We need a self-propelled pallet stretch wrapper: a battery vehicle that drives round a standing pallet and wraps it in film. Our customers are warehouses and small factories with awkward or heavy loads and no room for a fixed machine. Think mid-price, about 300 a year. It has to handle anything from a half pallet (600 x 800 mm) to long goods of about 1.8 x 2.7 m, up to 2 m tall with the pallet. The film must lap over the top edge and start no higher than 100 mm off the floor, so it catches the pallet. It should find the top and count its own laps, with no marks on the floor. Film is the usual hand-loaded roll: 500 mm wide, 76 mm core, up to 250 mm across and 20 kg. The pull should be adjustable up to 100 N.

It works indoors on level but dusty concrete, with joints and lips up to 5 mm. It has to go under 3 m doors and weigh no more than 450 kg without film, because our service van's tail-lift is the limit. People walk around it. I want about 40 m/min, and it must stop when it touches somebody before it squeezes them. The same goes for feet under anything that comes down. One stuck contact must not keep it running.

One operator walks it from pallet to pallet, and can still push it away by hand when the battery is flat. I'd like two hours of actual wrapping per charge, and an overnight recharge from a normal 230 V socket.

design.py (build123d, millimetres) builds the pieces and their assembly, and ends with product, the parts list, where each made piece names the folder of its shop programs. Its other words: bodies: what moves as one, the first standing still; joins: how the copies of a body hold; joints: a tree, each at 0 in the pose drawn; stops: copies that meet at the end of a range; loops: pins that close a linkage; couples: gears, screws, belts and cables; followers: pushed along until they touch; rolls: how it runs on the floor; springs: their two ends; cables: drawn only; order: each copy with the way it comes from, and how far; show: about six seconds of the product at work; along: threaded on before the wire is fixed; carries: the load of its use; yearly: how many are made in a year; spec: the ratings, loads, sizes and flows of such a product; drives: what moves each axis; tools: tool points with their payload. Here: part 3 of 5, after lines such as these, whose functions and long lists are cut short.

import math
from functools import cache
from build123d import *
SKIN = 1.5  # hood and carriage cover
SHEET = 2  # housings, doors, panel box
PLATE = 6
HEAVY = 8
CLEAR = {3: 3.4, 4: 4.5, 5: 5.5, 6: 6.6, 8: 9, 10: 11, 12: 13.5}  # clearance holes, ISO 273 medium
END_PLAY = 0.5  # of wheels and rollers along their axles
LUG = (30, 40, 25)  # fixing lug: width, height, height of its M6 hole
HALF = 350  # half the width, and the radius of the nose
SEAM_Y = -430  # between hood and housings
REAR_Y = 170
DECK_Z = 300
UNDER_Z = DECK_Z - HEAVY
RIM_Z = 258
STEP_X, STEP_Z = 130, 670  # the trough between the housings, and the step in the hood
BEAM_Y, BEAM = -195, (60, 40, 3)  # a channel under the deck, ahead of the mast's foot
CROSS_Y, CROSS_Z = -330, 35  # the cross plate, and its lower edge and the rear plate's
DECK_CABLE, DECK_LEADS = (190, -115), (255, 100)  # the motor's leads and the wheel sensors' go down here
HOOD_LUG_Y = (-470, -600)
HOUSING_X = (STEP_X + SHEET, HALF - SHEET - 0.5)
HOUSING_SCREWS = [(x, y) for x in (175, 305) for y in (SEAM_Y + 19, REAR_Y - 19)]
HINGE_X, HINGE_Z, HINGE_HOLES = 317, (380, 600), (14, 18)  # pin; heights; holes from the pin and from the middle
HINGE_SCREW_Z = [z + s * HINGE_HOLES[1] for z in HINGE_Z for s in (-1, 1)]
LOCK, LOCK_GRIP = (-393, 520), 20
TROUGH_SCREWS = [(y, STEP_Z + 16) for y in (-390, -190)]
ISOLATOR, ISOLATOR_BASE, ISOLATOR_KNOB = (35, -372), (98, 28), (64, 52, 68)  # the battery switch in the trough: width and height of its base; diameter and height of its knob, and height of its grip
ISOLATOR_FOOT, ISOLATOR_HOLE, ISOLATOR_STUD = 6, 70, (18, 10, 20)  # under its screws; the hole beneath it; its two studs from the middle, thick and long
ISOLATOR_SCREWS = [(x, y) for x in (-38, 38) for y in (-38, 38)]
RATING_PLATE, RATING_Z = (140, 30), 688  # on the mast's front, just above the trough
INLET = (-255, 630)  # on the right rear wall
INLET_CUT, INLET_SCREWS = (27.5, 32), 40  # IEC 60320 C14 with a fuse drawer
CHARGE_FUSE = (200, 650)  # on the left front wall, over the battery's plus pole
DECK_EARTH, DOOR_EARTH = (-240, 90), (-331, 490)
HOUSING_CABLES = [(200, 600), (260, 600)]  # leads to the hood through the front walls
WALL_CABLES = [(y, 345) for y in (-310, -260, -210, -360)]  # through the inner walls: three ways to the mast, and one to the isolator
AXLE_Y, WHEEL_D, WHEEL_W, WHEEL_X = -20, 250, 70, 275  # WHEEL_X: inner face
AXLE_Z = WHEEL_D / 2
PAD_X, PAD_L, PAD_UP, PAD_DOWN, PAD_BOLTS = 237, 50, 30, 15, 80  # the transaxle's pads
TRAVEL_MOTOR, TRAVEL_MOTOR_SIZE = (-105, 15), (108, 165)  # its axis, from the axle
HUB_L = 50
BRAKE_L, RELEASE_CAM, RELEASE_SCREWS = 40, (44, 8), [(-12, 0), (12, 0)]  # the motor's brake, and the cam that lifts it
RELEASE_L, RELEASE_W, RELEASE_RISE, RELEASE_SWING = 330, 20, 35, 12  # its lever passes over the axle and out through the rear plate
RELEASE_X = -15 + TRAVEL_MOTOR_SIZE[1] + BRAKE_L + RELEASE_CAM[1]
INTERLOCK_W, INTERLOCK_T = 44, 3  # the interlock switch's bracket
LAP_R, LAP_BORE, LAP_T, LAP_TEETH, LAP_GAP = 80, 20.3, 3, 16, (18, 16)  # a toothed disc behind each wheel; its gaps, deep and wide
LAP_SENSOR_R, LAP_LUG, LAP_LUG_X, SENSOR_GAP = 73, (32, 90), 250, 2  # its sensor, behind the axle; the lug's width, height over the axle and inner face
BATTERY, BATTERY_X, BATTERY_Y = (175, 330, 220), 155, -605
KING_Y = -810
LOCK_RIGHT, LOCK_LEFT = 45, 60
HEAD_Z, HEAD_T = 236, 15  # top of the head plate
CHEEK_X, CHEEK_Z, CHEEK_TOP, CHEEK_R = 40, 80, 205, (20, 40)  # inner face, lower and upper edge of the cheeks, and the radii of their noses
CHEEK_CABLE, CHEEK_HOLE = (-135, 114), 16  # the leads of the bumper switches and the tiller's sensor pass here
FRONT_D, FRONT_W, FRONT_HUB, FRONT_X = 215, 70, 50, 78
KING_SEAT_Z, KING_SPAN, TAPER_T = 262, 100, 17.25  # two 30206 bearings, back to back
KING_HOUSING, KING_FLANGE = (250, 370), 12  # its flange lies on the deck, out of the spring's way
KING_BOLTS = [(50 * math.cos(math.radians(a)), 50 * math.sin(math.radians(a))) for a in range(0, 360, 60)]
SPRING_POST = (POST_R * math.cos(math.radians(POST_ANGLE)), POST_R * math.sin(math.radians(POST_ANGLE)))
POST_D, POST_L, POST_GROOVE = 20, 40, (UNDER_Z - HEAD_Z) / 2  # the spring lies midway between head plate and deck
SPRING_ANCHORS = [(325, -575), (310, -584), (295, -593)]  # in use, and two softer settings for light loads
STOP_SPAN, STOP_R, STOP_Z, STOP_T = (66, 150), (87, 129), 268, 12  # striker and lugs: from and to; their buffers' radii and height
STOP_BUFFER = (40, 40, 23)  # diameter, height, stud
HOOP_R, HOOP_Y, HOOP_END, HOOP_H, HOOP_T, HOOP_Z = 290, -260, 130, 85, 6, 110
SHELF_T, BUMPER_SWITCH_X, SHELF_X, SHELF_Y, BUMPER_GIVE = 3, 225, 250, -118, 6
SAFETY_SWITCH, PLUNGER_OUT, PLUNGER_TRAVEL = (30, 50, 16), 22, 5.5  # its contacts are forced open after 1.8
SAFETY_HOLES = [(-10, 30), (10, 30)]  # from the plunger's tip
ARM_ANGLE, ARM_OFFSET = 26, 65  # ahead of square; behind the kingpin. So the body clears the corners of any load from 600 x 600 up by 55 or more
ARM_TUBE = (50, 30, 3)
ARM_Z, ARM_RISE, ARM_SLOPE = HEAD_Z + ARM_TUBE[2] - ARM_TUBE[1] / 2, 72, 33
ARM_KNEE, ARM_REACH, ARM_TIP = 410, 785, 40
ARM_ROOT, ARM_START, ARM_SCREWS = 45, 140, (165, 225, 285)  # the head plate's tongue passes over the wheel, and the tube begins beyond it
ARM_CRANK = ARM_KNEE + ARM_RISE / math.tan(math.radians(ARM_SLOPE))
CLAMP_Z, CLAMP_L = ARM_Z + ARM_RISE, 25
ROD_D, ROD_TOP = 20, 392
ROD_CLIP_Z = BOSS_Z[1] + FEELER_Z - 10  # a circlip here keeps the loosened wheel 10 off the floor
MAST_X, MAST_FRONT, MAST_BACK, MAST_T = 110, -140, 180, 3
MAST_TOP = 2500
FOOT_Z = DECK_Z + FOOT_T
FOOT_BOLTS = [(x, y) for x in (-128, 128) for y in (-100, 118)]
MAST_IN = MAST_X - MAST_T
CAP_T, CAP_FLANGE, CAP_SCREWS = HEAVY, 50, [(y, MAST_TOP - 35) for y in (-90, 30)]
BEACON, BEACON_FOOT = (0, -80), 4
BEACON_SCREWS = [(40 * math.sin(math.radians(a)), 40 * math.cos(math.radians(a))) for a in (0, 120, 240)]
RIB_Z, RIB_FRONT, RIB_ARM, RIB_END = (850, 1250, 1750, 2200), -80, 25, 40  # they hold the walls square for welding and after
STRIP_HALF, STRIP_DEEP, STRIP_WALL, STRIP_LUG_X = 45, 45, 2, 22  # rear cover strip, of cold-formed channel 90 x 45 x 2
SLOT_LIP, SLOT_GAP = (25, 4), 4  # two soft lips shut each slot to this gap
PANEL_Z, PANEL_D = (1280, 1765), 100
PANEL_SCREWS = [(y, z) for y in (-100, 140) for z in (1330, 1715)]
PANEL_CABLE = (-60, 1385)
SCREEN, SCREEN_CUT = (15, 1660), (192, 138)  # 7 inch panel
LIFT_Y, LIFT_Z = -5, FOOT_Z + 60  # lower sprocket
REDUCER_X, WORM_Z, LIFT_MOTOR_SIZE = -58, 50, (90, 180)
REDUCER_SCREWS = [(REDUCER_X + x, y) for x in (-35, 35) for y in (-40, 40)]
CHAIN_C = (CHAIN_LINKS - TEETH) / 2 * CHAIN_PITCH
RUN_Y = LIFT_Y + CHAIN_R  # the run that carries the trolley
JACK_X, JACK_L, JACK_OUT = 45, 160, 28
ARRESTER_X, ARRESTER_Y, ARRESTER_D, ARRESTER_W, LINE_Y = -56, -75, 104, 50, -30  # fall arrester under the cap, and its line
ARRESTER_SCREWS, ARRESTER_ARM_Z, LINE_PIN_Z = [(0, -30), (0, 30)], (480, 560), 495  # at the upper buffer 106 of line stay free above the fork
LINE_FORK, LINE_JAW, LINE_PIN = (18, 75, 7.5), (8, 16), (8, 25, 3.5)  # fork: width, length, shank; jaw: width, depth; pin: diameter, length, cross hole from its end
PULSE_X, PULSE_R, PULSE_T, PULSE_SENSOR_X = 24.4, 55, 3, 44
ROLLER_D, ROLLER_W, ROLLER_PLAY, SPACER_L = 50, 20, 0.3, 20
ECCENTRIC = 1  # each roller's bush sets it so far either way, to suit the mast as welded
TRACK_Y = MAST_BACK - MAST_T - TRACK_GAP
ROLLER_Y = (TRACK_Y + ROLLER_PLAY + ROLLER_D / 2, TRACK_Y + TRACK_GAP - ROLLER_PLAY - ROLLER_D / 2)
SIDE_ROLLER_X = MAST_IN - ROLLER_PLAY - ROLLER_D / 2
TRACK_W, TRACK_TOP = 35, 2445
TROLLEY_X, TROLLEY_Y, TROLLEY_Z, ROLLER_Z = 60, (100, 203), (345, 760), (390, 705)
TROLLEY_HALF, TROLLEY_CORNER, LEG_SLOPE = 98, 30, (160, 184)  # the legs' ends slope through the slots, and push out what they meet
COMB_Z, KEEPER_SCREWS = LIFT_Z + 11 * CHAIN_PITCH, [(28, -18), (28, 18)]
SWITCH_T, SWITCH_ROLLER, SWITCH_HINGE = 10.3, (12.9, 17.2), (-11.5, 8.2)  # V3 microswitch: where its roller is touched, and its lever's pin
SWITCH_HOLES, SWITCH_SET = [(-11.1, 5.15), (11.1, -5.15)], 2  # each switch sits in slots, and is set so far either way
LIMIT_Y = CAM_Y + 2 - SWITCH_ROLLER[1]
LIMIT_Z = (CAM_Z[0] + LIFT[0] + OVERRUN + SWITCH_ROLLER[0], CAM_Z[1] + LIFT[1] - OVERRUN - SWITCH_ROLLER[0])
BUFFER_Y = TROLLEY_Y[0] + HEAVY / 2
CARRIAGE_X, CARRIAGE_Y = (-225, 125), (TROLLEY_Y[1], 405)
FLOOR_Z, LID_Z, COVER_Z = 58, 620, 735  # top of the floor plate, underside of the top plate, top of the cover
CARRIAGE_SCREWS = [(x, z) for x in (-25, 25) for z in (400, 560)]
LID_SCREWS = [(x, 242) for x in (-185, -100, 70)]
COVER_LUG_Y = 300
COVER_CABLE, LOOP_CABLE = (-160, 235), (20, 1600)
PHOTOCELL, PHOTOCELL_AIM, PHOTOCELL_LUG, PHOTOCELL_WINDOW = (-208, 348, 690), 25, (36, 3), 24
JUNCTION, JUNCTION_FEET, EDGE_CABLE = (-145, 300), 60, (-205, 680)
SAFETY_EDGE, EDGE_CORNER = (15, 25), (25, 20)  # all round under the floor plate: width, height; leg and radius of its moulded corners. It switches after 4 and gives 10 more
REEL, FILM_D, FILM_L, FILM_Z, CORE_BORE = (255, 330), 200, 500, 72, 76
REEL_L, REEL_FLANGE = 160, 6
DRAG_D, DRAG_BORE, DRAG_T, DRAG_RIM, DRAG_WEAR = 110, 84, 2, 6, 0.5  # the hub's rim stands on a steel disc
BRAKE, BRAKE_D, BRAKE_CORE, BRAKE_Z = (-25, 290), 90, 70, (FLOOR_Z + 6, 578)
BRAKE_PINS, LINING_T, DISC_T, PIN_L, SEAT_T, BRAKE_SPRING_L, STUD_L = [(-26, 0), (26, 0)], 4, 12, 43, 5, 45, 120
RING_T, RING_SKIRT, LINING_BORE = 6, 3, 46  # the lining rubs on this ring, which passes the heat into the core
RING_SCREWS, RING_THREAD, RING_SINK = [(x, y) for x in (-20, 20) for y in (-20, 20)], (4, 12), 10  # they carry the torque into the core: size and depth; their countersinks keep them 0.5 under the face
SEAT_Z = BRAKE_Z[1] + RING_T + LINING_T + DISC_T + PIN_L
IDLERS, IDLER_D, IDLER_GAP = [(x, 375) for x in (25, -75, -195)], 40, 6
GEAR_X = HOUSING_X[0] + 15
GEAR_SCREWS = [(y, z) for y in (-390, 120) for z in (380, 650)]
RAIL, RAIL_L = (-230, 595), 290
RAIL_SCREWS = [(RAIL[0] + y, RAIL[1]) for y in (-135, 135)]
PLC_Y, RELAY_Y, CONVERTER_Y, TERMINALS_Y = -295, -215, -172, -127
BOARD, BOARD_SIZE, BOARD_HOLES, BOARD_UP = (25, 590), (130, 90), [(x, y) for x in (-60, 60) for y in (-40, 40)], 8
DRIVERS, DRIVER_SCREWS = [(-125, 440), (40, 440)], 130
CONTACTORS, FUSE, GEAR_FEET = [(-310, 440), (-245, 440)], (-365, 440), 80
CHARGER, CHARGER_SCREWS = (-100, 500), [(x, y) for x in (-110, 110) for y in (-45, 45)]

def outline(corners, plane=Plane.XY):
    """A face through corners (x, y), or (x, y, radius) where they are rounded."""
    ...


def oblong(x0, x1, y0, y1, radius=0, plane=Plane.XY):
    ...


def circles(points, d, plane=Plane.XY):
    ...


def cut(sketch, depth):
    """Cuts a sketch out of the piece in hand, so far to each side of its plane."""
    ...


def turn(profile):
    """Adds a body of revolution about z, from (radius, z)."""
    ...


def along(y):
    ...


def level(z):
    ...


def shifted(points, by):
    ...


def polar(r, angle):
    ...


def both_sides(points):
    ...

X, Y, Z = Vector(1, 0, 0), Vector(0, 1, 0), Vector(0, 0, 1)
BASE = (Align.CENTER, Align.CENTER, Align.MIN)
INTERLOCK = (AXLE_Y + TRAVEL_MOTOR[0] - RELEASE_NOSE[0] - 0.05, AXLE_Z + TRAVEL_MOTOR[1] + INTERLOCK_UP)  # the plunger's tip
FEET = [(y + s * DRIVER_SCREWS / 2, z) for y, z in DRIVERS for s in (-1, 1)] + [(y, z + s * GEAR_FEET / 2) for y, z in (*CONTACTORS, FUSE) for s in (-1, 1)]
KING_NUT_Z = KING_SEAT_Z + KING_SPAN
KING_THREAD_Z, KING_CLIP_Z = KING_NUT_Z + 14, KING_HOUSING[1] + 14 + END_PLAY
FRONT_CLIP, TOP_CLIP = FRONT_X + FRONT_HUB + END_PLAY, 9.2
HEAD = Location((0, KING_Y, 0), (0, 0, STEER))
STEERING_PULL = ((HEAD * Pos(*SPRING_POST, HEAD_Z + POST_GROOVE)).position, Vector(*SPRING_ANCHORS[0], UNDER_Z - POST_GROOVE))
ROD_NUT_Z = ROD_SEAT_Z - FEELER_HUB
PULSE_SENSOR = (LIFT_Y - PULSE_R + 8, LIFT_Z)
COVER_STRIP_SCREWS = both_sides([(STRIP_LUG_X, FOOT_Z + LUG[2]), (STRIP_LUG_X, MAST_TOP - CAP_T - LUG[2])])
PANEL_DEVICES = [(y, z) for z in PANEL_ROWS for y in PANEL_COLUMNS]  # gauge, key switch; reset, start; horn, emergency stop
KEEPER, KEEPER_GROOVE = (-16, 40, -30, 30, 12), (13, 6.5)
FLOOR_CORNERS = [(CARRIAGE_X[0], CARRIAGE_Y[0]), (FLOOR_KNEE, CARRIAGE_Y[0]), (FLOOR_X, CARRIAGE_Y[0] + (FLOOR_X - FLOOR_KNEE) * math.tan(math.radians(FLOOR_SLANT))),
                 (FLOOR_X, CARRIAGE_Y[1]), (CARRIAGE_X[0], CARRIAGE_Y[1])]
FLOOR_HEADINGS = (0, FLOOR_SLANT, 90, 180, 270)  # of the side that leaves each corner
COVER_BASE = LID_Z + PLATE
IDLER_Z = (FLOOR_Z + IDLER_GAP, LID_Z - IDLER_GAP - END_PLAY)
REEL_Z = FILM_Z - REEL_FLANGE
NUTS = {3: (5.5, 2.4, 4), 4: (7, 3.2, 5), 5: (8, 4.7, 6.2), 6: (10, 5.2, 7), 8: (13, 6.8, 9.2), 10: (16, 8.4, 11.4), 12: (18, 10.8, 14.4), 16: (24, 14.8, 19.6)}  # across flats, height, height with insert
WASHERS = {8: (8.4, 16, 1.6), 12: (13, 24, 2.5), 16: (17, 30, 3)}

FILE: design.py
@cache
def make_battery():
    w, length, h = BATTERY
    with BuildPart() as battery:
        extrude(oblong(-w / 2, w / 2, -length / 2, length / 2, 8), amount=h)
        chamfer(battery.edges().group_by(Axis.Z)[0], 3)
        extrude(circles([(45, -130), (45, 130)], 20, level(h)), amount=16)  # terminals
        extrude(circles([(-35, y) for y in (-125, -80, -35, 35, 80, 125)], 22, level(h)), amount=2)  # valves
    return battery.part


@cache
def make_switch_body():
    with BuildPart() as body:
        extrude(oblong(-13.9, 13.9, -7.95, 7.95, 1), amount=SWITCH_T)
        with Locations(*[(*SWITCH_HINGE, z) for z in (1.2, SWITCH_T - 1.2)]):
            Box(3, 2, 2.4)
        with Locations((*SWITCH_HINGE, SWITCH_T / 2)):
            Cylinder(0.8, SWITCH_T - 2, mode=Mode.SUBTRACT)
        with Locations((17.4, 4.5, SWITCH_T / 2), (17.4, -1.5, SWITCH_T / 2)):
            Box(9, 0.5, 4.8)  # terminals
        with Locations((-9, -11.4, SWITCH_T / 2)):
            Box(0.5, 9, 4.8)
        cut(circles(SWITCH_HOLES, 3.1), SWITCH_T)
    return body.part


@cache
def make_switch_lever():
    with BuildPart() as lever:
        with Locations(Location((*SWITCH_HINGE, SWITCH_T / 2), (0, 0, 6.9))):
            Cylinder(0.7, SWITCH_T - 2.2)
            with Locations((12.5, 0.65, 0)):
                Box(25, 0.5, 4.4)
            with Locations((25, 2, 0)):
                Box(3, 3.2, 4.4)
        with Locations((SWITCH_ROLLER[0], SWITCH_ROLLER[1] - 2.4, SWITCH_T / 2)):
            Cylinder(2.4, 3.2)
    return lever.part


@cache
def make_safety_switch():
    width, length, thick = SAFETY_SWITCH
    with BuildPart() as case:  # the plunger's tip is at the origin, and goes in along y
        extrude(oblong(-width / 2, width / 2, PLUNGER_OUT, PLUNGER_OUT + length, 2), amount=thick / 2, both=True)
        extrude(circles([(0, 0)], 14, along(PLUNGER_OUT)), amount=PLUNGER_OUT - 10)
        extrude(circles([(0, 0)], 10, along(PLUNGER_OUT + length)), amount=-8)  # the moulded lead's sleeve
        cut(circles([(0, 0)], 8.1, Plane.XZ), PLUNGER_OUT + 2)
        cut(circles(SAFETY_HOLES, 4.2), thick)
    return case.part


@cache
def make_safety_plunger():
    with BuildPart() as plunger:
        revolve(outline([(0, 0), (4, 0, 2.5), (4, PLUNGER_OUT + 2 - PLUNGER_TRAVEL), (0, PLUNGER_OUT + 2 - PLUNGER_TRAVEL)]), Axis.Y)
    return plunger.part


@cache
def make_proximity_switch():
    with BuildPart() as switch:  # its face on z = 0
        turn([(0, 0), (5, 0), (6, 1), (6, 45), (4, 45), (3, 52), (0, 52)])
    return switch.part


@cache
def make_control(d, front, stem):
    """A device for a round panel hole: its front as (radius, z), on a threaded stem."""
    with BuildPart() as device:
        turn([(0, -stem), (d / 2, -stem), (d / 2, 0), *front])
    return device.part


BUTTON_FRONT = ((14.7, 0), (14.7, 9), (12.7, 11), (11.2, 11), (11.2, 12), (0, 12))
KEY_FRONT = ((14.7, 0), (14.7, 9), (12.7, 11), (9, 11), (9, 20), (0, 20))
MUSHROOM_FRONT = ((14.7, 0), (14.7, 11), (9, 11), (9, 20), (20, 20, 1.5), (20, 39, 9), (0, 39))
HORN_FRONT = ((14.7, 0), (14.7, 14, 3), (4, 14), (4, 11), (0, 11))
GAUGE_FRONT = ((29, 0), (29, 4), (27, 6), (24, 6), (24, 4), (0, 4))
TILLER_BUTTON_FRONT = ((9, 0), (9, 2), (6.5, 2), (6.5, 4), (0, 4))
PHOTOCELL_FRONT = ((12, 0), (12, 4), (9, 4), (9, 10), (0, 10))


@cache
def make_beacon():
    with BuildPart() as beacon:
        turn([(0, 0), (46, 0), (46, BEACON_FOOT), (35, BEACON_FOOT), (35, 30), (33, 30), (31, 110, 18), (0, 110)])
        cut(circles(BEACON_SCREWS, CLEAR[4]), BEACON_FOOT)
    return beacon.part


@cache
def make_isolator():
    (width, base), (knob, shoulder, top), (apart, stud, long) = ISOLATOR_BASE, ISOLATOR_KNOB, ISOLATOR_STUD
    with BuildPart() as isolator:  # base and knob as one piece
        extrude(oblong(-width / 2, width / 2, -width / 2, width / 2, 10), amount=base)
        fillet(isolator.edges().group_by(Axis.Z)[-1], 3)
        turn([(0, base), (knob / 2 + 2, base), (knob / 2, shoulder, 4), (0, shoulder)])
        extrude(oblong(5 - knob / 2, knob / 2 - 5, -11, 11, 10, level(shoulder)), amount=top - shoulder)
        fillet(isolator.edges().group_by(Axis.Z)[-1], 4)
        extrude(circles(both_sides([(apart, 0)]), stud), amount=-long)
        with Locations(*[(x, y, base) for x, y in ISOLATOR_SCREWS]):
            CounterBoreHole(CLEAR[5] / 2, 5, base - ISOLATOR_FOOT)
    return isolator.part


# Five straight lengths and four corners plug into one chain, from the lead to the end resistor; these two ends lie side by side at the plate's first corner
EDGE_NAMES = ("Front safety edge", "Slanting safety edge", "Left safety edge", "Rear safety edge", "Safety edge")
EDGE_STARTS, EDGE_ENDS = (SAFETY_EDGE[0], *[EDGE_CORNER[0]] * 4), (*[EDGE_CORNER[0]] * 4, 0)
EDGE_L = {name: math.dist(a, b) - start - end for name, a, b, start, end in zip(EDGE_NAMES, FLOOR_CORNERS, FLOOR_CORNERS[1:] + FLOOR_CORNERS[:1], EDGE_STARTS, EDGE_ENDS)}
EDGE_ANGLES = [180 - after + before for before, after in zip(FLOOR_HEADINGS, FLOOR_HEADINGS[1:])]


@cache
def make_safety_edge(length):
    width, height = SAFETY_EDGE
    with BuildPart() as edge:
        extrude(oblong(0, length, 0, width), amount=-height)
    return edge.part


@cache
def make_edge_corner(angle):
    (width, height), (leg, radius) = SAFETY_EDGE, EDGE_CORNER
    end = polar(leg, 180 - angle)
    with BuildPart() as corner:  # the edge comes in along x and turns left at the origin; the plugs aren't drawn
        extrude(outline([(-leg, 0), (0, 0, radius), end, *shifted([end], polar(width, 270 - angle)), (-width / math.tan(math.radians(angle / 2)), width), (-leg, width)]), amount=-height)
    return corner.part


@cache
def make_contact_block(length, width, depth):
    with BuildPart() as block:  # it screws on the stem and clamps the sheet
        extrude(circles([(0, 0)], 30, level(-SHEET)), amount=-12)
        extrude(oblong(-length / 2, length / 2, -width / 2, width / 2, 2, level(-14)), amount=14 - depth)
        cut(circles([(0, 0)], 22), 19)
        cut(circles([(x, y) for x in (-length / 4, length / 4) for y in (6 - width / 2, width / 2 - 6)], 6, level(-depth)), 3)  # terminal screws
    return block.part


@cache
def make_screen():
    x, y = SCREEN_CUT[0] / 2, SCREEN_CUT[1] / 2
    with BuildPart() as screen:
        extrude(oblong(-x - 8, x + 8, -y - 8, y + 8, 5), amount=6)
        extrude(oblong(0.3 - x, x - 0.3, 0.3 - y, y - 0.3, 2), amount=-30)
        for s in (-1, 1):  # spring clips
            extrude(outline([(s * (x - 1), -SHEET - 0.1), (s * (x + 0.6), -SHEET - 0.1), (s * (x - 1), -14)], Plane.XZ), amount=12, both=True)
        cut(oblong(-77, 77, -43, 43, plane=level(6)), 1)
    return screen.part


INLET_DEPTH = 24


@cache
def make_inlet():
    x, y = INLET_CUT[0] / 2 - 0.2, INLET_CUT[1] / 2 - 0.2
    with BuildPart() as inlet:
        extrude(outline([(-15.5, -18, 2), (15.5, -18, 2), (25, -4, 4), (25, 4, 4), (15.5, 18, 2), (-15.5, 18, 2), (-25, 4, 4), (-25, -4, 4)]), amount=3)
        extrude(oblong(-x, x, -y, y, 2), amount=-INLET_DEPTH)
        cut(outline(shifted([(-12, -8), (12, -8), (12, 3), (7, 8), (-7, 8), (-12, 3)], (0, 5))), 13.5)
        with Locations((-7, 3, -13.5), (7, 3, -13.5), (0, 7, -13.5)):
            Box(2, 4, 15, align=BASE)  # pins
        extrude(oblong(-12, 12, -14, -6, 1, level(3)), amount=1)  # fuse drawer
        with Locations(*[(s * INLET_SCREWS / 2, 0, 3) for s in (1, -1)]):
            CounterSinkHole(CLEAR[3] / 2, 3.36, counter_sink_angle=90)
    return inlet.part

@cache
def make_din_rail():
    half = [(13.5, 0), (13.5, 6.5), (17.5, 6.5), (17.5, 7.5), (12.5, 7.5), (12.5, 1)]
    with BuildPart() as rail:  # TS 35, EN 60715
        extrude(outline(half + [(-y, z) for y, z in half[::-1]], Plane.YZ), amount=RAIL_L / 2, both=True)
        cut(circles(shifted(RAIL_SCREWS, (-RAIL[0], -RAIL[1])), CLEAR[4]), 1)
    return rail.part


@cache
def make_rail_module(width, height, depth):
    y, half = height / 2, [(14, 0), (14, 6.5), (17.5, 6.5), (17.5, 7.5)]
    with BuildPart() as module:
        extrude(outline([(-y, 4), (y, 4), (y, 0.65 * depth), (0.6 * y, 0.65 * depth), (0.6 * y, depth), (-0.6 * y, depth), (-0.6 * y, 0.65 * depth), (-y, 0.65 * depth)], Plane.YZ), amount=width / 2, both=True)
        cut(outline(half + [(-a, z) for a, z in half[::-1]], Plane.YZ), width)  # clips on the rail
        with GridLocations(7.5, 1.6 * y, max(int(width / 7.5) - 1, 1), 2):
            with Locations((0, 0, 0.65 * depth)):
                Cylinder(2, 6, mode=Mode.SUBTRACT)  # terminal screws
    return module.part


def footed_box(length, width, height, screws, d, studs):
    """A device on a base plate with screw holes, and terminals on its lid."""
    x, y = max(abs(p[0]) for p in screws) + 7, width / 2
    with BuildPart() as box:
        extrude(oblong(-x, x, -y, y, 3), amount=3)
        extrude(oblong(-length / 2, length / 2, -y, y, 4), amount=height)
        cut(circles(screws, CLEAR[d]), 3)
        extrude(circles(studs, 8, level(height)), amount=10)
    return box.part


@cache
def make_motor_driver():
    return footed_box(DRIVER_SCREWS - 16, 80, 40, both_sides([(DRIVER_SCREWS / 2, 0)]), 4, [(x, -25) for x in (-36, -12, 12, 36)])


@cache
def make_contactor():
    return footed_box(GEAR_FEET - 18, 50, 60, both_sides([(GEAR_FEET / 2, 0)]), 4, both_sides([(18, 0)]))


@cache
def make_fuse_holder():
    return footed_box(GEAR_FEET - 18, 26, 24, both_sides([(GEAR_FEET / 2, 0)]), 4, both_sides([(22, 0)]))


@cache
def make_junction_block():
    return footed_box(JUNCTION_FEET - 16, 22, 14, both_sides([(JUNCTION_FEET / 2, 0)]), 4, [(x, 0) for x in (-15, 0, 15)])


@cache
def make_charger():
    with BuildPart() as charger:
        add(footed_box(200, 120, 65, CHARGER_SCREWS, 5, [(85, -45), (85, -20), (85, 20), (-85, 0)]))
        with Locations((0, 0, 65)):
            with GridLocations(0, 12, 1, 9):
                Box(140, 7, 24, mode=Mode.SUBTRACT)  # cooling ribs
    return charger.part


@cache
def make_earth_tag():
    with BuildPart() as tag:
        with BuildSketch():
            Circle(5)
            add(oblong(-2.5, 2.5, -18, 0))
            Circle(2.65, mode=Mode.SUBTRACT)
        extrude(amount=1)
    return tag.part


# ======== where each copy stands, and how it gets there ========

place, bodies, joins, fasteners = {}, {"frame": []}, [], {}
HERE = Location()


def xyz(v):
    return [round(c, 9) for c in (v.position if isinstance(v, Location) else v)]


def own(at, way=Z):
    """A direction of a place, in the product's frame."""
    return (at * Pos(way)).position - at.position


def facing(point, way, x=None):
    """A place whose z points this way; its y points up, unless its x is given."""
    return Location(Plane(point, x_dir=x or (Z.cross(way) if abs(way.Z) < 1 else X), z_dir=way))


def between(a, b, gap):
    return Location(Plane(a + (b - a).normalized() * gap, z_dir=b - a))


def copy(body, piece, at):
    place.setdefault(piece, []).append(at)
    name = f"{piece}-{len(place[piece])}"
    bodies.setdefault(body, []).append(name)
    return name


def last(piece):
    return f"{piece}-{len(place[piece])}"


def put(body, piece, *places, way=None, travel=60, weld=(), **how):
    """Steps that bring copies in, each along its own z unless a way is given. A word such as press names what holds them."""
    held = {kind: how.pop(kind) for kind in ("press", "glue", "snap", "rests") if kind in how}
    steps = {}
    for at in places:
        name = copy(body, piece, at)
        joins.extend([[name, other, "weld"] for other in weld] + [[name, other, kind] for kind, other in held.items()])
        steps.setdefault(tuple(xyz(way or own(at))), []).append(name)
    return [{"put": names, **(how or {"from": list(direction), "travel": travel})} for direction, names in steps.items()]


def unit(parts, way, travel=60, **how):
    """The step that brings in the parts of one bought unit: (body, piece, place) each."""
    return [{"put": [copy(*part) for part in parts], **(how or {"from": xyz(way), "travel": travel})}]


def group(name, steps, way, travel=100, **how):
    return [{"group": name, "steps": steps}, {"put": ["@" + name], **(how or {"from": xyz(way), "travel": travel})}]


def screws(body, kind, d, length, *places, **how):
    """Screws that have no lock nut are set with medium threadlocker."""
    piece = f"{kind} screw M{d}x{length}"
    fasteners[piece] = {"bought": f"{dict(Cap='ISO4762', Button='ISO7380', Countersunk='ISO10642')[kind]} M{d}x{length}"}
    return put(body, piece, *places, travel=length + 2, **how)


def nuts(body, d, *places, **how):
    fasteners[f"Lock nut M{d}"] = {"bought": f"ISO10511 M{d}"}
    return put(body, f"Lock nut M{d}", *places, travel=2 * d + 4, **how)


def clinch(body, d, sheet, *places):
    fasteners[f"Clinch nut M{d}"] = {"bought": f"CLINCH M{d}"}
    return put(body, f"Clinch nut M{d}", *places, travel=5, press=sheet)


def bearing(number, fixed, turning, at, seat):
    """A ball bearing whose outer ring is pressed into a seat."""
    step = unit([(fixed, f"Inner ring {number}", at), (turning, f"Outer ring {number}", at)], own(at), 30)
    joins.append([last(f"Outer ring {number}"), seat, "press"])
    return step


def gland(body, at, wall):
    return put(body, "Cable gland", at, travel=15) + put(body, "Gland nut", at * facing((0, 0, -wall), -Z), travel=15)


def buffer(at, kind="Buffer", travel=25):
    return unit([("frame", f"{kind} stud", at), ("frame", f"{kind} rubber", at)], own(at), travel)


def microswitch(name, body, at, way, **how):
    SWITCHES[name] = (body, at)
    return unit([(body, "Switch body", at), (name, "Switch lever", at)], way, **how)


def safety_switch(name, body, at, pressed_by, way):
    step = unit([(body, "Safety switch", at), (name, "Safety plunger", at)], way)
    PLUNGERS[name] = (body, at, [last("Safety plunger"), pressed_by])
    return step


SIDES, SWITCHES, PLUNGERS = {"left": 1, "right": -1}, {}, {}

# ---- chassis
order = put("frame", "Deck", Pos(0, 0, UNDER_Z))
order += put("frame", "Deck beam", Pos(0, BEAM_Y, UNDER_Z - BEAM[1]), way=-Z, weld=["Deck-1"])
order += put("frame", "Cross plate", Pos(0, CROSS_Y, 0), way=-Z, weld=["Deck-1"])
order += put("frame", "Axle bracket", *[Pos(s * PAD_X, AXLE_Y, AXLE_Z + PAD_UP) for s in (1, -1)], way=-Z, weld=["Deck-1"])
order += put("frame", "Left side plate", HERE, way=X, travel=100, weld=["Deck-1", "Cross plate-1", "Deck beam-1"])
order += put("frame", "Right side plate", HERE, way=-X, travel=100, weld=["Deck-1", "Cross plate-1", "Deck beam-1"])
order += put("frame", "Rim", Pos(0, 0, RIM_Z), way=-Y, weld=["Deck-1"])
order += put("frame", "Rear plate", Pos(0, REAR_Y, 0), way=Y, weld=["Deck-1"])
order += put("frame", "Battery tray", *[Pos(s * BATTERY_X, BATTERY_Y, DECK_Z) for s in (1, -1)], weld=["Deck-1"])
HOOD_LUGS = [facing((s * (HALF - SKIN), y, DECK_Z), s * X) for s in (1, -1) for y in HOOD_LUG_Y]
order += put("frame", "Fixing lug", *HOOD_LUGS, way=Z, weld=["Deck-1"])
LOCKS_AT = [(Location((0, KING_Y, 0), (0, 0, angle)), s) for angle, s in ((-LOCK_RIGHT, -1), (LOCK_LEFT, 1))]  # the head at each lock, and the side that its striker meets
order += put("frame", "Stop lug", *[at * Pos(s * (STOP_T + STOP_BUFFER[1]), 0, 0) for at, s in LOCKS_AT], way=-Z, weld=["Deck-1"])
for n, s in enumerate((1, -1), 1):
    order += put("frame", "Lap sensor lug", Pos(s * (LAP_LUG_X + PLATE / 2), AXLE_Y, AXLE_Z), way=Y, weld=[f"Axle bracket-{n}"])
order += put("frame", "Interlock bracket", Pos(RELEASE_X + PLATE / 2 + SAFETY_SWITCH[2] / 2, 0, 0), way=-Z, weld=["Deck beam-1"])
order += put("frame", "Deck grommet", Pos(*DECK_CABLE, DECK_Z), Pos(*DECK_LEADS, DECK_Z), travel=20)

# ---- travel drive
AXLE = Pos(0, AXLE_Y, AXLE_Z)
SHAFTS = {side: AXLE * facing((0, 0, 0), s * X) for side, s in SIDES.items()}
MOTOR = AXLE * facing((-15, *TRAVEL_MOTOR), X)
RELEASE = AXLE * facing((RELEASE_X, *TRAVEL_MOTOR), X)
order += unit([("frame", "Transaxle", AXLE), ("frame", "Travel motor", MOTOR), ("frame", "Travel brake", MOTOR * Pos(0, 0, TRAVEL_MOTOR_SIZE[1])),
               ("brake release", "Release cam", RELEASE * Pos(0, 0, -RELEASE_CAM[1])), *[(f"{side} wheel", "Half shaft", at) for side, at in SHAFTS.items()]], -Z, 200)
PADS = both_sides([(PAD_X, -PAD_BOLTS / 2), (PAD_X, PAD_BOLTS / 2)])
order += screws("frame", "Cap", 10, 70, *[AXLE * facing((x, y, -PAD_DOWN), -Z) for x, y in PADS])
for x, y in PADS:
    order += nuts("frame", 10, AXLE * Pos(x, y, PAD_UP + HEAVY), path=[[0, 0, 22], [-x / 3, 0, 0], [0, 120 - y, 0], [0, 0, -200]])
order += put("brake release", "Release lever", RELEASE, path=[[0, 0, 58], [0, RELEASE_L + 30, 0]])
order += screws("brake release", "Cap", 5, 12, *[RELEASE * Pos(x, y, PLATE) for x, y in RELEASE_SCREWS])
LOCKOUT = facing((RELEASE_X + PLATE / 2, *INTERLOCK), -X, -Z)
order += safety_switch("release switch", "frame", LOCKOUT, "Release lever-1", -Z)
order += screws("frame", "Cap", 4, 25, *[LOCKOUT * Pos(x, y, SAFETY_SWITCH[2] / 2) for x, y in SAFETY_HOLES])
order += nuts("frame", 4, *[LOCKOUT * facing((x, y, -SAFETY_SWITCH[2] / 2 - INTERLOCK_T), -Z) for x, y in SAFETY_HOLES])
LAP_SENSORS = [AXLE * facing((s * (WHEEL_X - LAP_T - SENSOR_GAP), LAP_SENSOR_R, 0), -s * X) for s in SIDES.values()]
order += put("frame", "Proximity switch", *LAP_SENSORS, travel=25)
order += put("frame", "Fine nut", *[AXLE * facing((s * LAP_LUG_X, LAP_SENSOR_R, 0), -s * X) for s in SIDES.values()], travel=35)
for side, at in SHAFTS.items():
    wheel = f"{side} wheel"
    order += put(wheel, "Lap disc", at * Pos(0, 0, WHEEL_X - LAP_T), travel=90)
    order += put(wheel, "Wheel key", at * Pos(0, 6.5, WHEEL_X + HUB_L / 2), way=Z, travel=10)
    order += unit([(wheel, "Drive wheel", at * Pos(0, 0, WHEEL_X)), (wheel, "Drive tyre", at * Pos(0, 0, WHEEL_X))], own(at), 90)
    order += put(wheel, "Washer M16", at * Pos(0, 0, WHEEL_X + HUB_L))
    order += nuts(wheel, 16, at * Pos(0, 0, WHEEL_X + HUB_L + WASHERS[16][2]))

# ---- kingpin bearings, spring anchor, buffers
KING = Pos(0, KING_Y, 0)
steps = put("frame", "Kingpin housing", KING)
TAPERS = [KING * facing((0, 0, KING_SEAT_Z + TAPER_T), -Z), KING * Pos(0, 0, KING_NUT_Z - TAPER_T)]
for at in TAPERS:
    steps += unit([("frame", "Taper cup", at), ("head", "Taper cone", at)], own(at))
    joins.append([last("Taper cup"), "Kingpin housing-1", "press"])
steps += put("frame", "Shaft seal", KING * Pos(0, 0, KING_HOUSING[0]), way=-Z, press="Kingpin housing-1")
order += group("kingpin bearings", steps, Z)
order += screws("frame", "Cap", 8, 20, *[KING * Pos(x, y, DECK_Z + KING_FLANGE) for x, y in KING_BOLTS])
order += put("frame", "Spring post", facing((*SPRING_ANCHORS[0], UNDER_Z), -Z))
order += screws("frame", "Cap", 8, 50, facing((*SPRING_ANCHORS[0], UNDER_Z - POST_L), -Z))
for lock, s in LOCKS_AT:
    for r in STOP_R:
        at = lock * facing((s * (STOP_T / 2 + STOP_BUFFER[1]), -r, STOP_Z), -s * X)
        order += buffer(at, "Stop") + nuts("frame", 8, at * facing((0, 0, -STOP_T), -Z))

# ---- steering head
AHEAD, ASIDE = own(HEAD, -Y), own(HEAD, X)
TURNED_OVER = Pos(0, 0, HOOP_Z) * Rot(0, 180, 0) * Pos(0, 0, -HOOP_Z)  # the bumper's right side is its left, turned over
HANDS = {"left": HEAD, "right": HEAD * TURNED_OVER}
CHEEKS, OUTSIDE = ["Head cheek-1", "Head cheek-2"], CHEEK_X + HEAVY
steps = put("head", "Head plate", HEAD * Pos(0, 0, HEAD_Z))
steps += put("head", "Kingpin", HEAD, weld=["Head plate-1"])
steps += put("head", "Head cheek", *[HEAD * Pos(s * (CHEEK_X + HEAVY / 2), 0, 0) for s in (1, -1)], way=-Z, weld=["Head plate-1"])
FRONT_AXLE = HEAD * Pos(0, 0, FRONT_D / 2)
steps += put("head", "Axle sleeve", FRONT_AXLE * facing((0, 0, 0), X), travel=140, weld=CHEEKS)
for s, cheek in zip(SIDES.values(), CHEEKS):
    steps += put("head", "Switch shelf", HEAD * Pos(0, 0, HOOP_Z - (SAFETY_SWITCH[2] + SHELF_T) / 2) * Rot(0, 90 - 90 * s, 0), way=s * ASIDE, weld=[cheek])
    steps += put("head", "Cheek grommet", HEAD * facing((s * OUTSIDE, *CHEEK_CABLE), s * X), travel=20)
steps += put("head", "Striker", HEAD, weld=["Head plate-1"])
steps += put("head", "Spring post", HEAD * Pos(*SPRING_POST, HEAD_Z))
steps += screws("head", "Cap", 8, 50, HEAD * Pos(*SPRING_POST, HEAD_Z + POST_L))
steps += put("head", "Front axle", FRONT_AXLE * facing((0, 0, 0), X), travel=220)
for side, s in SIDES.items():
    at, wheel = FRONT_AXLE * facing((s * FRONT_X, 0, 0), s * X), f"{side} front wheel"
    steps += unit([(wheel, "Front wheel", at), (wheel, "Front tyre", at), ("head", "Front bearings", at)], own(at), 80)
    steps += put("head", "Circlip 20", FRONT_AXLE * facing((s * FRONT_CLIP, 0, 0), s * X), travel=10, snap="Front axle-1")
    steps += put(wheel, "Hub cap", at, travel=20, press=last("Front wheel"))

# ---- feeler arm
ARM = HEAD * Rot(0, 0, 180 + ARM_ANGLE) * Pos(0, -ARM_OFFSET, ARM_Z)
ROD = ARM * Pos(ARM_REACH, 0, -ARM_Z) * Rot(0, 0, 90)
CLAMP = ROD * facing((-ROD_D / 2 - CLAMP_L, 0, CLAMP_Z), -X)
arm = put("head", "Inner arm", ARM * facing((ARM_START, 0, 0), X))
arm += put("head", "Sloping arm", ARM * facing((ARM_KNEE, 0, 0), X) * Rot(-ARM_SLOPE, 0, 0), weld=["Inner arm-1"])
arm += put("head", "Outer arm", ARM * facing((ARM_CRANK, 0, ARM_RISE), X), weld=["Sloping arm-1"])
arm += put("head", "Rod boss", ROD, weld=["Outer arm-1"])
arm += put("head", "Tube plug", ARM * facing((ARM_REACH + ARM_TIP, 0, ARM_RISE), X), press="Outer arm-1")
steps += group("feeler arm", arm, own(ARM, X), 200)
steps += screws("head", "Button", 10, 16, *[ARM * Pos(a, 0, ARM_TUBE[1] / 2) for a in ARM_SCREWS])
order += group("steering head", steps, -Z, 200)
joins.append(["Taper cone-1", "Kingpin-1", "press"])
order += put("head", "Slotted nut", HEAD * Pos(0, 0, KING_NUT_Z))
order += put("frame", "Dust cap", KING * Pos(0, 0, KING_HOUSING[1]))
order += put("head", "Circlip 20", HEAD * Pos(0, 0, KING_CLIP_Z), travel=10, snap="Kingpin-1")
order += put("frame", "Steering spring", between(*STEERING_PULL, POST_D / 2 + 1), path=[xyz(Z.cross(STEERING_PULL[1] - STEERING_PULL[0]).normalized() * 50), [0, 0, -300]])

WHEEL = ROD * Pos(0, 0, ROD_NUT_Z)
steps = put("feeler rod", "Feeler rod", ROD)
steps += unit([("feeler wheel", "Feeler rim", WHEEL), ("feeler wheel", "Feeler tyre", WHEEL), ("feeler rod", "Feeler bearings", WHEEL)], -Z, 120)
steps += put("feeler rod", "Washer M12", WHEEL * facing((0, 0, 0), -Z))
steps += nuts("feeler rod", 12, WHEEL * facing((0, 0, -WASHERS[12][2]), -Z))
order += group("feeler", steps, -Z, 140)
order += put("feeler rod", "Circlip 20", ROD * Pos(0, 0, ROD_CLIP_Z), snap="Feeler rod-1")
ROD_CLIP = last("Circlip 20")
order += put("feeler rod", "Rod knob", ROD * Pos(0, 0, ROD_TOP))
order += put("feeler clamp", "Clamp screw", CLAMP)

# ---- mast and lift drive
LOW, HIGH = Pos(0, LIFT_Y, LIFT_Z), Pos(0, LIFT_Y, LIFT_Z + CHAIN_C)
OUTPUT, WORM = LOW * facing((0, 0, 0), X, -Z), LOW * facing((REDUCER_X, -80, WORM_Z), -Y)
STRIP_LUGS = [[facing((s * STRIP_LUG_X, MAST_BACK - STRIP_WALL, z), Y, x) for s in (1, -1)] for z, x in ((FOOT_Z, -X), (MAST_TOP - CAP_T, X))]


def slot_lips(out):
    """The lip of each slot whose foot lies outward (1) on the mast, or inward (-1) on the cover strip."""
    x = TROLLEY_X - HEAVY / 2 + out * SLOT_GAP / 2
    return [Location((s * x, MAST_BACK + SLOT_LIP[1] / 2, 0), (0, 0, 90 - 90 * s * out)) for s in (1, -1)]


mast = put("frame", "Mast foot", Pos(0, 0, DECK_Z))
mast += put("frame", "Sensor bracket", Pos(PULSE_SENSOR_X, PULSE_SENSOR[0], FOOT_Z), weld=["Mast foot-1"])
mast += put("frame", "Fixing lug", *STRIP_LUGS[0], way=Z, weld=["Mast foot-1"])
mast += put("frame", "Mast front", HERE, way=-Y, weld=["Mast foot-1"])
mast += put("frame", "Mast rib", *[Pos(0, 0, z) for z in RIB_Z], way=Y, weld=["Mast front-1"])
for side, s in SIDES.items():
    half = f"{side.title()} mast side"
    steps = put("frame", half, HERE) + put("frame", "Track bar", Pos(s * (MAST_IN - TRACK_W / 2), TRACK_Y - PLATE / 2, FOOT_Z), way=-s * X, weld=[half + "-1"])
    if s > 0:
        steps += put("frame", "Panel stud", *[facing((MAST_IN, y, z), X) for y, z in PANEL_SCREWS], way=-X, travel=20, press=half + "-1")
    mast += group(f"{side} of the mast", steps, s * X)
    joins += [[half + "-1", other, "weld"] for other in ("Mast foot-1", "Mast front-1", *[f"Mast rib-{n + 1}" for n in range(len(RIB_Z))])]
for side, at in zip(SIDES, slot_lips(1)):
    mast += put("frame", "Slot lip", at, way=Y, glue=f"{side.title()} mast side-1")
steps = unit([("frame", "Lift reducer", LOW), ("frame", "Lift motor", WORM), ("frame", "Lift brake", WORM * Pos(0, 0, LIFT_MOTOR_SIZE[1])), ("lift shaft", "Lift shaft", OUTPUT)], Z)
steps += put("lift shaft", "Sprocket key", OUTPUT * Pos(0, 8.5, 10), way=Y, travel=10)
steps += put("lift shaft", "Drive sprocket", OUTPUT)
steps += put("lift shaft", "Pulse wheel", OUTPUT * Pos(0, 0, PULSE_X))
steps += screws("lift shaft", "Cap", 8, 16, OUTPUT * Pos(0, 0, PULSE_X + PULSE_T))
mast += group("lift drive", steps, None, path=[[13, 0, 0], [0, 0, 26], [0, -260, 0]])
mast += screws("frame", "Countersunk", 8, 25, *[facing((x, LIFT_Y + y, DECK_Z), -Z) for x, y in REDUCER_SCREWS])
mast += put("frame", "Proximity switch", facing((PULSE_X + 5, *PULSE_SENSOR), X), path=[[22, 0, 0], [0, 0, 50], [-25, 0, 0], [0, -150, 0]])
mast += put("frame", "Fine nut", facing((PULSE_SENSOR_X + PLATE, *PULSE_SENSOR), X), path=[[35, 0, 0], [0, 0, 50], [-25, 0, 0], [0, -150, 0]])


def limit_switch(name, at):
    steps = microswitch(name, "frame", at, None, path=[[-70, 0, 0], [0, 200, 0]])
    holes = [(at * Pos(x, y, 0)).position for x, y in SWITCH_HOLES]
    steps += screws("frame", "Button", 3, 20, *[facing((MAST_X, p.Y, p.Z), X) for p in holes])
    return steps + nuts("frame", 3, *[facing((MAST_IN - SWITCH_T, p.Y, p.Z), -X) for p in holes])


mast += limit_switch("lower limit", facing((MAST_IN - SWITCH_T, LIMIT_Y, LIMIT_Z[0]), X, -Z))
mast += buffer(Pos(0, BUFFER_Y, FOOT_Z))

# ---- trolley
COMB = Pos(0, RUN_Y, COMB_Z)
GUIDES = [facing((s * TROLLEY_X, y, z), s * X) for y, z in zip(ROLLER_Y, ROLLER_Z) for s in (1, -1)] + [facing((s * SIDE_ROLLER_X, TROLLEY_Y[0], z), -Y) for z in ROLLER_Z for s in (1, -1)]
steps = put("carriage", "Trolley plate", Pos(0, TROLLEY_Y[0], 0))
steps += put("carriage", "Trolley channel", HERE, way=Y, weld=["Trolley plate-1"])
steps += put("carriage", "Chain comb", COMB, way=-Y, weld=["Trolley plate-1"])
steps += put("carriage", "Limit cam", Pos(TROLLEY_HALF, 0, 0), way=X, weld=["Trolley plate-1"])
steps += put("carriage", "Arrester arm", Pos(ARRESTER_X, 0, 0), way=-Y, weld=["Trolley plate-1"])
for n, at in enumerate(GUIDES, 1):
    roller = f"guide roller {n}"
    steps += put("carriage", "Eccentric bush", at, travel=10)
    wheel = put(roller, "Guide roller", at * Pos(0, 0, SPACER_L - 5))
    wheel += bearing(6201, "carriage", roller, at * Pos(0, 0, SPACER_L), last("Guide roller"))
    wheel += put(roller, "Bore circlip", at * Pos(0, 0, SPACER_L + 10), travel=10, snap=last("Guide roller"))
    steps += group(roller, wheel, own(at), 20)
    steps += put("carriage", "Washer M8", at * Pos(0, ECCENTRIC, SPACER_L + 10), travel=10)
    steps += screws("carriage", "Cap", 8, 40, at * Pos(0, ECCENTRIC, SPACER_L + 10 + WASHERS[8][2]))
mast += group("trolley", steps, Z, MAST_TOP)  # the rollers are set as they enter the mast's open top
mast += limit_switch("upper limit", facing((MAST_IN, LIMIT_Y, LIMIT_Z[1]), -X, Z))
mast += gland("frame", facing((-MAST_X, *LOOP_CABLE), -X), MAST_T)

# ---- mast cap and chain, while the mast's back is open; then the cover strip
steps = put("frame", "Mast cap", Pos(0, 0, MAST_TOP))
steps += put("frame", "Fixing lug", *STRIP_LUGS[1], way=-Z, weld=["Mast cap-1"])
steps += buffer(facing((0, BUFFER_Y, MAST_TOP - CAP_T), -Z))
steps += nuts("frame", 8, Pos(0, BUFFER_Y, MAST_TOP))
steps += put("frame", "Beacon", Pos(*BEACON, MAST_TOP))
steps += screws("frame", "Cap", 4, 10, *[Pos(x, y, MAST_TOP + BEACON_FOOT) for x, y in shifted(BEACON_SCREWS, BEACON)])
idler = put("frame", "Top axle", HIGH * facing((0, 0, 0), X))
idler += unit([("top sprocket", "Top sprocket", HIGH * facing((0, 0, 0), X, Z)), ("frame", "Top sprocket bearing", HIGH * facing((-9, 0, 0), X))], X, 80)
idler += put("frame", "Circlip 20", *[HIGH * facing((s * TOP_CLIP, 0, 0), s * X) for s in (1, -1)], snap="Top axle-1")
idler += put("frame", "Jack screw", *[Pos(s * JACK_X, LIFT_Y, MAST_TOP + JACK_OUT) for s in (1, -1)], travel=30)
idler += put("frame", "Nut M8", *[HIGH * Pos(s * JACK_X, 0, 10) for s in (1, -1)], travel=JACK_L)  # these lock the studs in the axle
steps += group("top sprocket", idler, -Z)
for n in (0, 1):  # the chain is tensioned and locked from above
    steps += put("frame", "Nut M8", *[Pos(s * JACK_X, LIFT_Y, MAST_TOP + n * NUTS[8][1]) for s in (1, -1)], travel=JACK_OUT + 2)
ARRESTER = Pos(ARRESTER_X, ARRESTER_Y, MAST_TOP - CAP_T)
steps += put("frame", "Fall arrester", ARRESTER, path=[[0, 0, -3], [0, -130, 0]])
steps += screws("frame", "Cap", 8, 20, *[ARRESTER * Pos(x, y, CAP_T) for x, y in ARRESTER_SCREWS])
mast += group("mast head", steps, Z, 200)
mast += screws("frame", "Button", 8, 12, *[facing((s * MAST_X, y, z), s * X) for s in (1, -1) for y, z in CAP_SCREWS])
mast += put("frame", "Chain", LOW * facing((0, 0, 0), -X, Z), in_place="threaded")
KEEP = COMB * facing((PLATE / 2, 0, 0), X)
mast += put("carriage", "Chain keeper", KEEP, path=[[20, 0, 0], [0, -260, 0]])
mast += screws("carriage", "Cap", 6, 20, *[KEEP * Pos(x, y, KEEPER[4]) for x, y in KEEPER_SCREWS])
FORK = facing((ARRESTER_X, LINE_Y, LINE_PIN_Z), X)
mast += put("line fork", "Line fork", FORK, way=Z, travel=30)
mast += put("carriage", "Clevis pin", FORK * Pos(0, 0, LINE_FORK[0] / 2), travel=LINE_PIN[1] + 2)
mast += put("carriage", "Washer M8", FORK * facing((0, 0, -LINE_FORK[0] / 2), -Z), travel=10)
mast += put("carriage", "Split pin", FORK * facing((0, LINE_PIN[0] / 2, LINE_FORK[0] / 2 + LINE_PIN[2] - LINE_PIN[1]), Y, X), in_place="opened")
steps = put("frame", "Cover strip", Pos(0, MAST_BACK, 0) * Rot(0, 0, 180)) + put("frame", "Slot lip", *slot_lips(-1), way=Y, glue="Cover strip-1")
mast += group("cover strip", steps, Z, MAST_TOP)
mast += screws("frame", "Button", 6, 10, *[facing((x, MAST_BACK, z), Y) for x, z in COVER_STRIP_SCREWS])
mast += put("frame", "Mast grommet", facing((MAST_X, *PANEL_CABLE), X), travel=20)
order += group("mast", mast, Z)
order += screws("frame", "Cap", 12, 35, *[Pos(x, y, FOOT_Z) for x, y in FOOT_BOLTS])
for x, y in FOOT_BOLTS:
    order += nuts("frame", 12, facing((x, y, UNDER_Z), -Z), path=[[0, 0, -30], [0, 100 - y, 0], [0, 0, -280]])

# ---- film carriage
steps = put("carriage", "Carriage floor", Pos(0, 0, FLOOR_Z)) + put("carriage", "Carriage back", HERE, weld=["Carriage floor-1"])
for n, (name, corner, heading, start) in enumerate(zip(EDGE_NAMES, FLOOR_CORNERS, FLOOR_HEADINGS, EDGE_STARTS)):
    at = Pos(*corner, FLOOR_Z - HEAVY)
    if n:
        steps += put("carriage", f"Edge corner {EDGE_ANGLES[n - 1]}", at * Rot(0, 0, FLOOR_HEADINGS[n - 1]), way=-Z, glue="Carriage floor-1")
    steps += put("carriage", name, at * Rot(0, 0, heading) * Pos(start, 0, 0), way=-Z, glue="Carriage floor-1")
order += group("carriage frame", steps, Y)
order += screws("carriage", "Cap", 8, 16, *[facing((x, CARRIAGE_Y[0] + PLATE, z), Y) for x, z in CARRIAGE_SCREWS])


def underneath(point):
    return facing((*point, FLOOR_Z - HEAVY), -Z)


for n, point in enumerate(IDLERS, 1):
    idler, ends = f"idler {n}", [facing((*point, FLOOR_Z + SPACER_L + 10), -Z), Pos(*point, LID_Z - SPACER_L - 10 - END_PLAY)]
    steps = put(idler, "Idler tube", Pos(*point, IDLER_Z[0])) + put("carriage", "Idler shaft", Pos(*point, FLOOR_Z), travel=LID_Z)
    for at in ends:
        steps += bearing(6201, "carriage", idler, at, last("Idler tube")) + put("carriage", "Roller spacer", at * Pos(0, 0, 10))
    order += group(idler, steps, Z)
    order += screws("carriage", "Button", 6, 16, underneath(point))

ROLLER = Pos(*BRAKE, 0)
DISC_Z, KNOB_Z = BRAKE_Z[1] + RING_T + LINING_T, SEAT_Z + SEAT_T + BRAKE_SPRING_L
steps = put("brake roller", "Brake core", ROLLER * Pos(0, 0, BRAKE_Z[0]))
steps += put("brake roller", "Brake sleeve", ROLLER * Pos(0, 0, BRAKE_Z[0] + 2), travel=BRAKE_Z[1], glue="Brake core-1")
steps += put("carriage", "Brake axle", ROLLER * Pos(0, 0, FLOOR_Z), travel=LID_Z)
for at in (facing((0, 0, BRAKE_Z[0] + 12), -Z), Pos(0, 0, BRAKE_Z[1] - 12)):
    steps += bearing(6004, "carriage", "brake roller", ROLLER * at, "Brake core-1")
steps += put("carriage", "Brake spacer", ROLLER * Pos(0, 0, FLOOR_Z), way=-Z)
steps += put("brake roller", "Brake ring", ROLLER * Pos(0, 0, BRAKE_Z[1]))
steps += screws("brake roller", "Countersunk", 4, 16, *[ROLLER * Pos(x, y, BRAKE_Z[1] + RING_T - 0.5) for x, y in RING_SCREWS])
disc = put("carriage", "Pressure disc", ROLLER * Pos(0, 0, DISC_Z)) + put("carriage", "Brake lining", ROLLER * Pos(0, 0, DISC_Z - LINING_T), way=-Z, glue="Pressure disc-1")
steps += group("lined disc", disc, Z, 60)
steps += put("carriage", "Brake pin", *[ROLLER * Pos(x, y, SEAT_Z - PIN_L) for x, y in BRAKE_PINS])
steps += put("carriage", "Brake stud", ROLLER * Pos(0, 0, KNOB_Z + 25))
order += group("brake roller", steps, X, 200)
order += screws("carriage", "Button", 8, 20, underneath(BRAKE))

COVER_LUGS = [facing((x - s * SKIN, COVER_LUG_Y, COVER_BASE), s * X) for x, s in zip(CARRIAGE_X, (-1, 1))]
EYE = facing(PHOTOCELL, (-X).rotate(Axis.Z, PHOTOCELL_AIM))
steps = put("carriage", "Carriage top", Pos(0, 0, LID_Z)) + put("carriage", "Fixing lug", *COVER_LUGS, way=Z, weld=["Carriage top-1"])
steps += put("carriage", "Photocell lug", EYE, way=Z, weld=["Carriage top-1"])
order += group("carriage top", steps, Z, 120)
order += screws("carriage", "Cap", 6, 12, *[Pos(x, y, COVER_BASE) for x, y in LID_SCREWS])
order += screws("carriage", "Cap", 6, 16, *[Pos(x, y, COVER_BASE) for x, y in IDLERS])
order += put("carriage", "Nut M12", ROLLER * Pos(0, 0, COVER_BASE), travel=100)
order += put("carriage", "Spring seat", ROLLER * Pos(0, 0, SEAT_Z), travel=100)
order += put("carriage", "Brake spring", ROLLER * Pos(0, 0, SEAT_Z + SEAT_T), travel=100)
order += put("carriage", "Junction block", Pos(*JUNCTION, COVER_BASE))
order += screws("carriage", "Button", 4, 8, *[Pos(JUNCTION[0] + s * JUNCTION_FEET / 2, JUNCTION[1], COVER_BASE + 3) for s in (1, -1)])
order += put("carriage", "Photocell", EYE) + put("carriage", "Photocell nut", EYE, way=own(EYE, -Z))
steps = put("carriage", "Carriage cover", HERE) + gland("carriage", Pos(*COVER_CABLE, COVER_Z), SKIN)
steps += put("carriage", "Cover grommet", facing((EDGE_CABLE[0], CARRIAGE_Y[0] + 3, EDGE_CABLE[1]), -Y), travel=20)
order += group("carriage cover", steps, Z, 120)
order += screws("carriage", "Button", 6, 10, *[at * Pos(0, LUG[2], SKIN) for at in COVER_LUGS])
order += put("brake knob", "Brake knob", ROLLER * Pos(0, 0, KNOB_Z))

SPOOL = Pos(*REEL, REEL_Z)
order += put("carriage", "Drag disc", Pos(*REEL, FLOOR_Z))
order += put("carriage", "Reel spindle", Pos(*REEL, FLOOR_Z + DRAG_T))
order += screws("carriage", "Button", 10, 25, underneath(REEL))
steps = put("reel", "Reel hub", SPOOL)
steps += put("carriage", "Reel spacer", SPOOL * Pos(0, 0, 12), travel=REEL_L)

for at in (facing((0, 0, 12), -Z), Pos(0, 0, REEL_L - 12)):
    steps += bearing(6004, "carriage", "reel", SPOOL * at, "Reel hub-1")
order += group("reel", steps, Z, 180)
order += put("carriage", "Circlip 20", SPOOL * Pos(0, 0, REEL_L + END_PLAY), travel=10, snap="Reel spindle-1")

# ---- housings and their electrics
GEAR = facing((GEAR_X + SHEET, 0, 0), X)
ON_BOARD = [GEAR * Pos(x, y, 0) for x, y in shifted(BOARD_HOLES, BOARD)]
gear = put("frame", "Gear plate", GEAR)
gear += put("frame", "Standoff", *[at * Pos(0, 0, -SHEET) for at in ON_BOARD], way=-X, press="Gear plate-1")
gear += clinch("frame", 4, "Gear plate-1", *[facing((GEAR_X, y, z), -X) for y, z in FEET + RAIL_SCREWS])
gear += put("frame", "Interface board", GEAR * Pos(*BOARD, BOARD_UP))
gear += screws("frame", "Cap", 3, 6, *[at * Pos(0, 0, BOARD_UP + 1.6) for at in ON_BOARD])
gear += put("frame", "DIN rail", GEAR * Pos(*RAIL, 0))
gear += screws("frame", "Button", 4, 6, *[GEAR * Pos(x, y, 1) for x, y in RAIL_SCREWS])
for module, y in (("PLC", PLC_Y), ("Safety relay", RELAY_Y), ("Converter", CONVERTER_Y), ("Terminals", TERMINALS_Y)):
    gear += put("frame", module, GEAR * Pos(y, RAIL[1], 0), snap="DIN rail-1")
for device, at, pitch in [*[("Motor driver", Pos(*p, 0), DRIVER_SCREWS) for p in DRIVERS], *[("Contactor", Pos(*p, 0) * Rot(0, 0, 90), GEAR_FEET) for p in CONTACTORS], ("Fuse holder", Pos(*FUSE, 0) * Rot(0, 0, 90), GEAR_FEET)]:
    gear += put("frame", device, GEAR * at) + screws("frame", "Button", 4, 8, *[GEAR * at * Pos(s * pitch / 2, 0, 3) for s in (1, -1)])

MAIN_SWITCH, SOCKET_AT = Pos(*ISOLATOR, STEP_Z), facing((INLET[0], REAR_Y, INLET[1]), Y)
CHARGER_AT = facing((-HOUSING_X[0], *CHARGER), -X)
for side, s in SIDES.items():
    shell = f"{side.title()} housing"
    steps = put("frame", shell, HERE) + put("frame", "Inner wall", Pos(s * (STEP_X + SHEET / 2), 0, 0), way=-s * X, weld=[shell + "-1"])
    steps += put("frame", "Grommet", *[facing((s * x, SEAM_Y, z), -Y) for x, z in HOUSING_CABLES], *[facing((s * STEP_X, y, z), -s * X) for y, z in WALL_CABLES], travel=20)
    steps += clinch("frame", 5, last("Inner wall"), *[facing((s * HOUSING_X[0], y, z), s * X) for y, z in TROUGH_SCREWS],
                    *[facing((s * STEP_X, y, z), -s * X) for y, z in (GEAR_SCREWS if s > 0 else shifted(CHARGER_SCREWS, CHARGER) + GEAR_SCREWS[-2:])])
    steps += clinch("frame", 4, shell + "-1", *[facing((s * (HINGE_X - HINGE_HOLES[0]), REAR_Y - SHEET, z), -Y) for z in HINGE_SCREW_Z])
    if s > 0:
        steps += clinch("frame", 4, shell + "-1", *[facing((CHARGE_FUSE[0] + x, SEAM_Y + SHEET, CHARGE_FUSE[1]), Y) for x in (-GEAR_FEET / 2, GEAR_FEET / 2)])
    order += group(f"{side} housing", steps, s * X, 250)
    order += screws("frame", "Cap", 6, 10, *[Pos(s * x, y, DECK_Z + SHEET) for x, y in HOUSING_SCREWS])
order += put("frame", "Gear spacer", *[facing((HOUSING_X[0], y, z), X) for y, z in GEAR_SCREWS])
order += group("gear plate", gear, X, 220)
order += screws("frame", "Cap", 5, 25, *[GEAR * Pos(y, z, 0) for y, z in GEAR_SCREWS])
order += put("frame", "Charger", CHARGER_AT, travel=220) + screws("frame", "Cap", 5, 8, *[CHARGER_AT * Pos(x, y, 3) for x, y in CHARGER_SCREWS])
order += put("frame", "Mains inlet", SOCKET_AT) + screws("frame", "Countersunk", 3, 10, *[SOCKET_AT * Pos(s * INLET_SCREWS / 2, 0, 3) for s in (1, -1)])
order += nuts("frame", 3, *[SOCKET_AT * facing((s * INLET_SCREWS / 2, 0, -SHEET), -Z) for s in (1, -1)], path=[[0, -40, 0], [-150, 0, 0]])
EARTHS = [*[facing((-HOUSING_X[0], y, z), -X) for y, z in GEAR_SCREWS[-2:]], Pos(*DECK_EARTH, DECK_Z)]  # the bonds' screw, the inlet's own, and the chassis; their faces are masked
order += put("frame", "Earth tag", *EARTHS) + screws("frame", "Cap", 5, 8, *[at * Pos(0, 0, 1) for at in EARTHS])
CHARGE_AT = facing((CHARGE_FUSE[0], SEAM_Y, CHARGE_FUSE[1]), -Y)
order += put("frame", "Charge fuse", CHARGE_AT) + screws("frame", "Button", 4, 8, *[CHARGE_AT * Pos(s * GEAR_FEET / 2, 0, 3) for s in (1, -1)])
steps = put("frame", "Trough cover", HERE) + clinch("frame", 5, "Trough cover-1", *[MAIN_SWITCH * facing((x, y, -SHEET), -Z) for x, y in ISOLATOR_SCREWS])
order += group("trough cover", steps, Z)
order += screws("frame", "Button", 5, 8, *[facing((s * (STEP_X - SHEET), y, z), -s * X) for s in (1, -1) for y, z in TROUGH_SCREWS])
order += put("frame", "Isolator", MAIN_SWITCH) + screws("frame", "Cap", 5, 12, *[MAIN_SWITCH * Pos(x, y, ISOLATOR_FOOT) for x, y in ISOLATOR_SCREWS])
order += put("frame", "Rating plate", facing((0, MAST_FRONT, RATING_Z), -Y), travel=20, glue="Mast front-1")

# ---- doors
LOCKS = {side: facing((s * HALF, *LOCK), s * X, -Y) for side, s in SIDES.items()}
DOOR_STUD = facing((DOOR_EARTH[0], REAR_Y, DOOR_EARTH[1]), -Y)
for side, s in SIDES.items():
    door, lock = f"{side} door", f"{side} lock"
    steps = put(door, door.capitalize(), HERE) + unit([(door, "Lock barrel", LOCKS[side]), (lock, "Lock plug", LOCKS[side])], s * X)
    steps += put(door, "Lock nut", LOCKS[side], way=-s * X) + put(lock, "Lock cam", LOCKS[side], way=-s * X)
    steps += clinch(door, 4, door.capitalize() + "-1", *[facing((s * (HINGE_X + HINGE_HOLES[0]), REAR_Y - SHEET, z), -Y) for z in HINGE_SCREW_Z])
    if s < 0:
        steps += put(door, "Clinch stud", DOOR_STUD, way=Y, press="Right door-1")
        steps += put(door, "Earth tag", DOOR_STUD * Pos(0, 0, SHEET)) + nuts(door, 5, DOOR_STUD * Pos(0, 0, SHEET + 1))
    order += group(door, steps, None, path=[[0, 12, 0], [s * 80, 0, 0]])
    for z in HINGE_Z:
        at = facing((s * HINGE_X, REAR_Y, z), Y, s * X)
        order += unit([("frame", "Fixed leaf", at), (door, "Moving leaf", at)], Y, 20)
        for body, leaf in (("frame", -1), (door, 1)):
            order += screws(body, "Button", 4, 8, *[at * Pos(leaf * HINGE_HOLES[0], up * HINGE_HOLES[1], 2.5) for up in (1, -1)])

# ---- control panel
PANEL = Pos(MAST_X, 0, 0)
DEVICES = dict(zip(("Battery gauge", "Key switch", "Reset button", "Start button", "Horn", "Emergency stop"), [facing((MAST_X + PANEL_D, y, z), X) for y, z in PANEL_DEVICES]))
order += put("frame", "Panel base", PANEL, way=X)
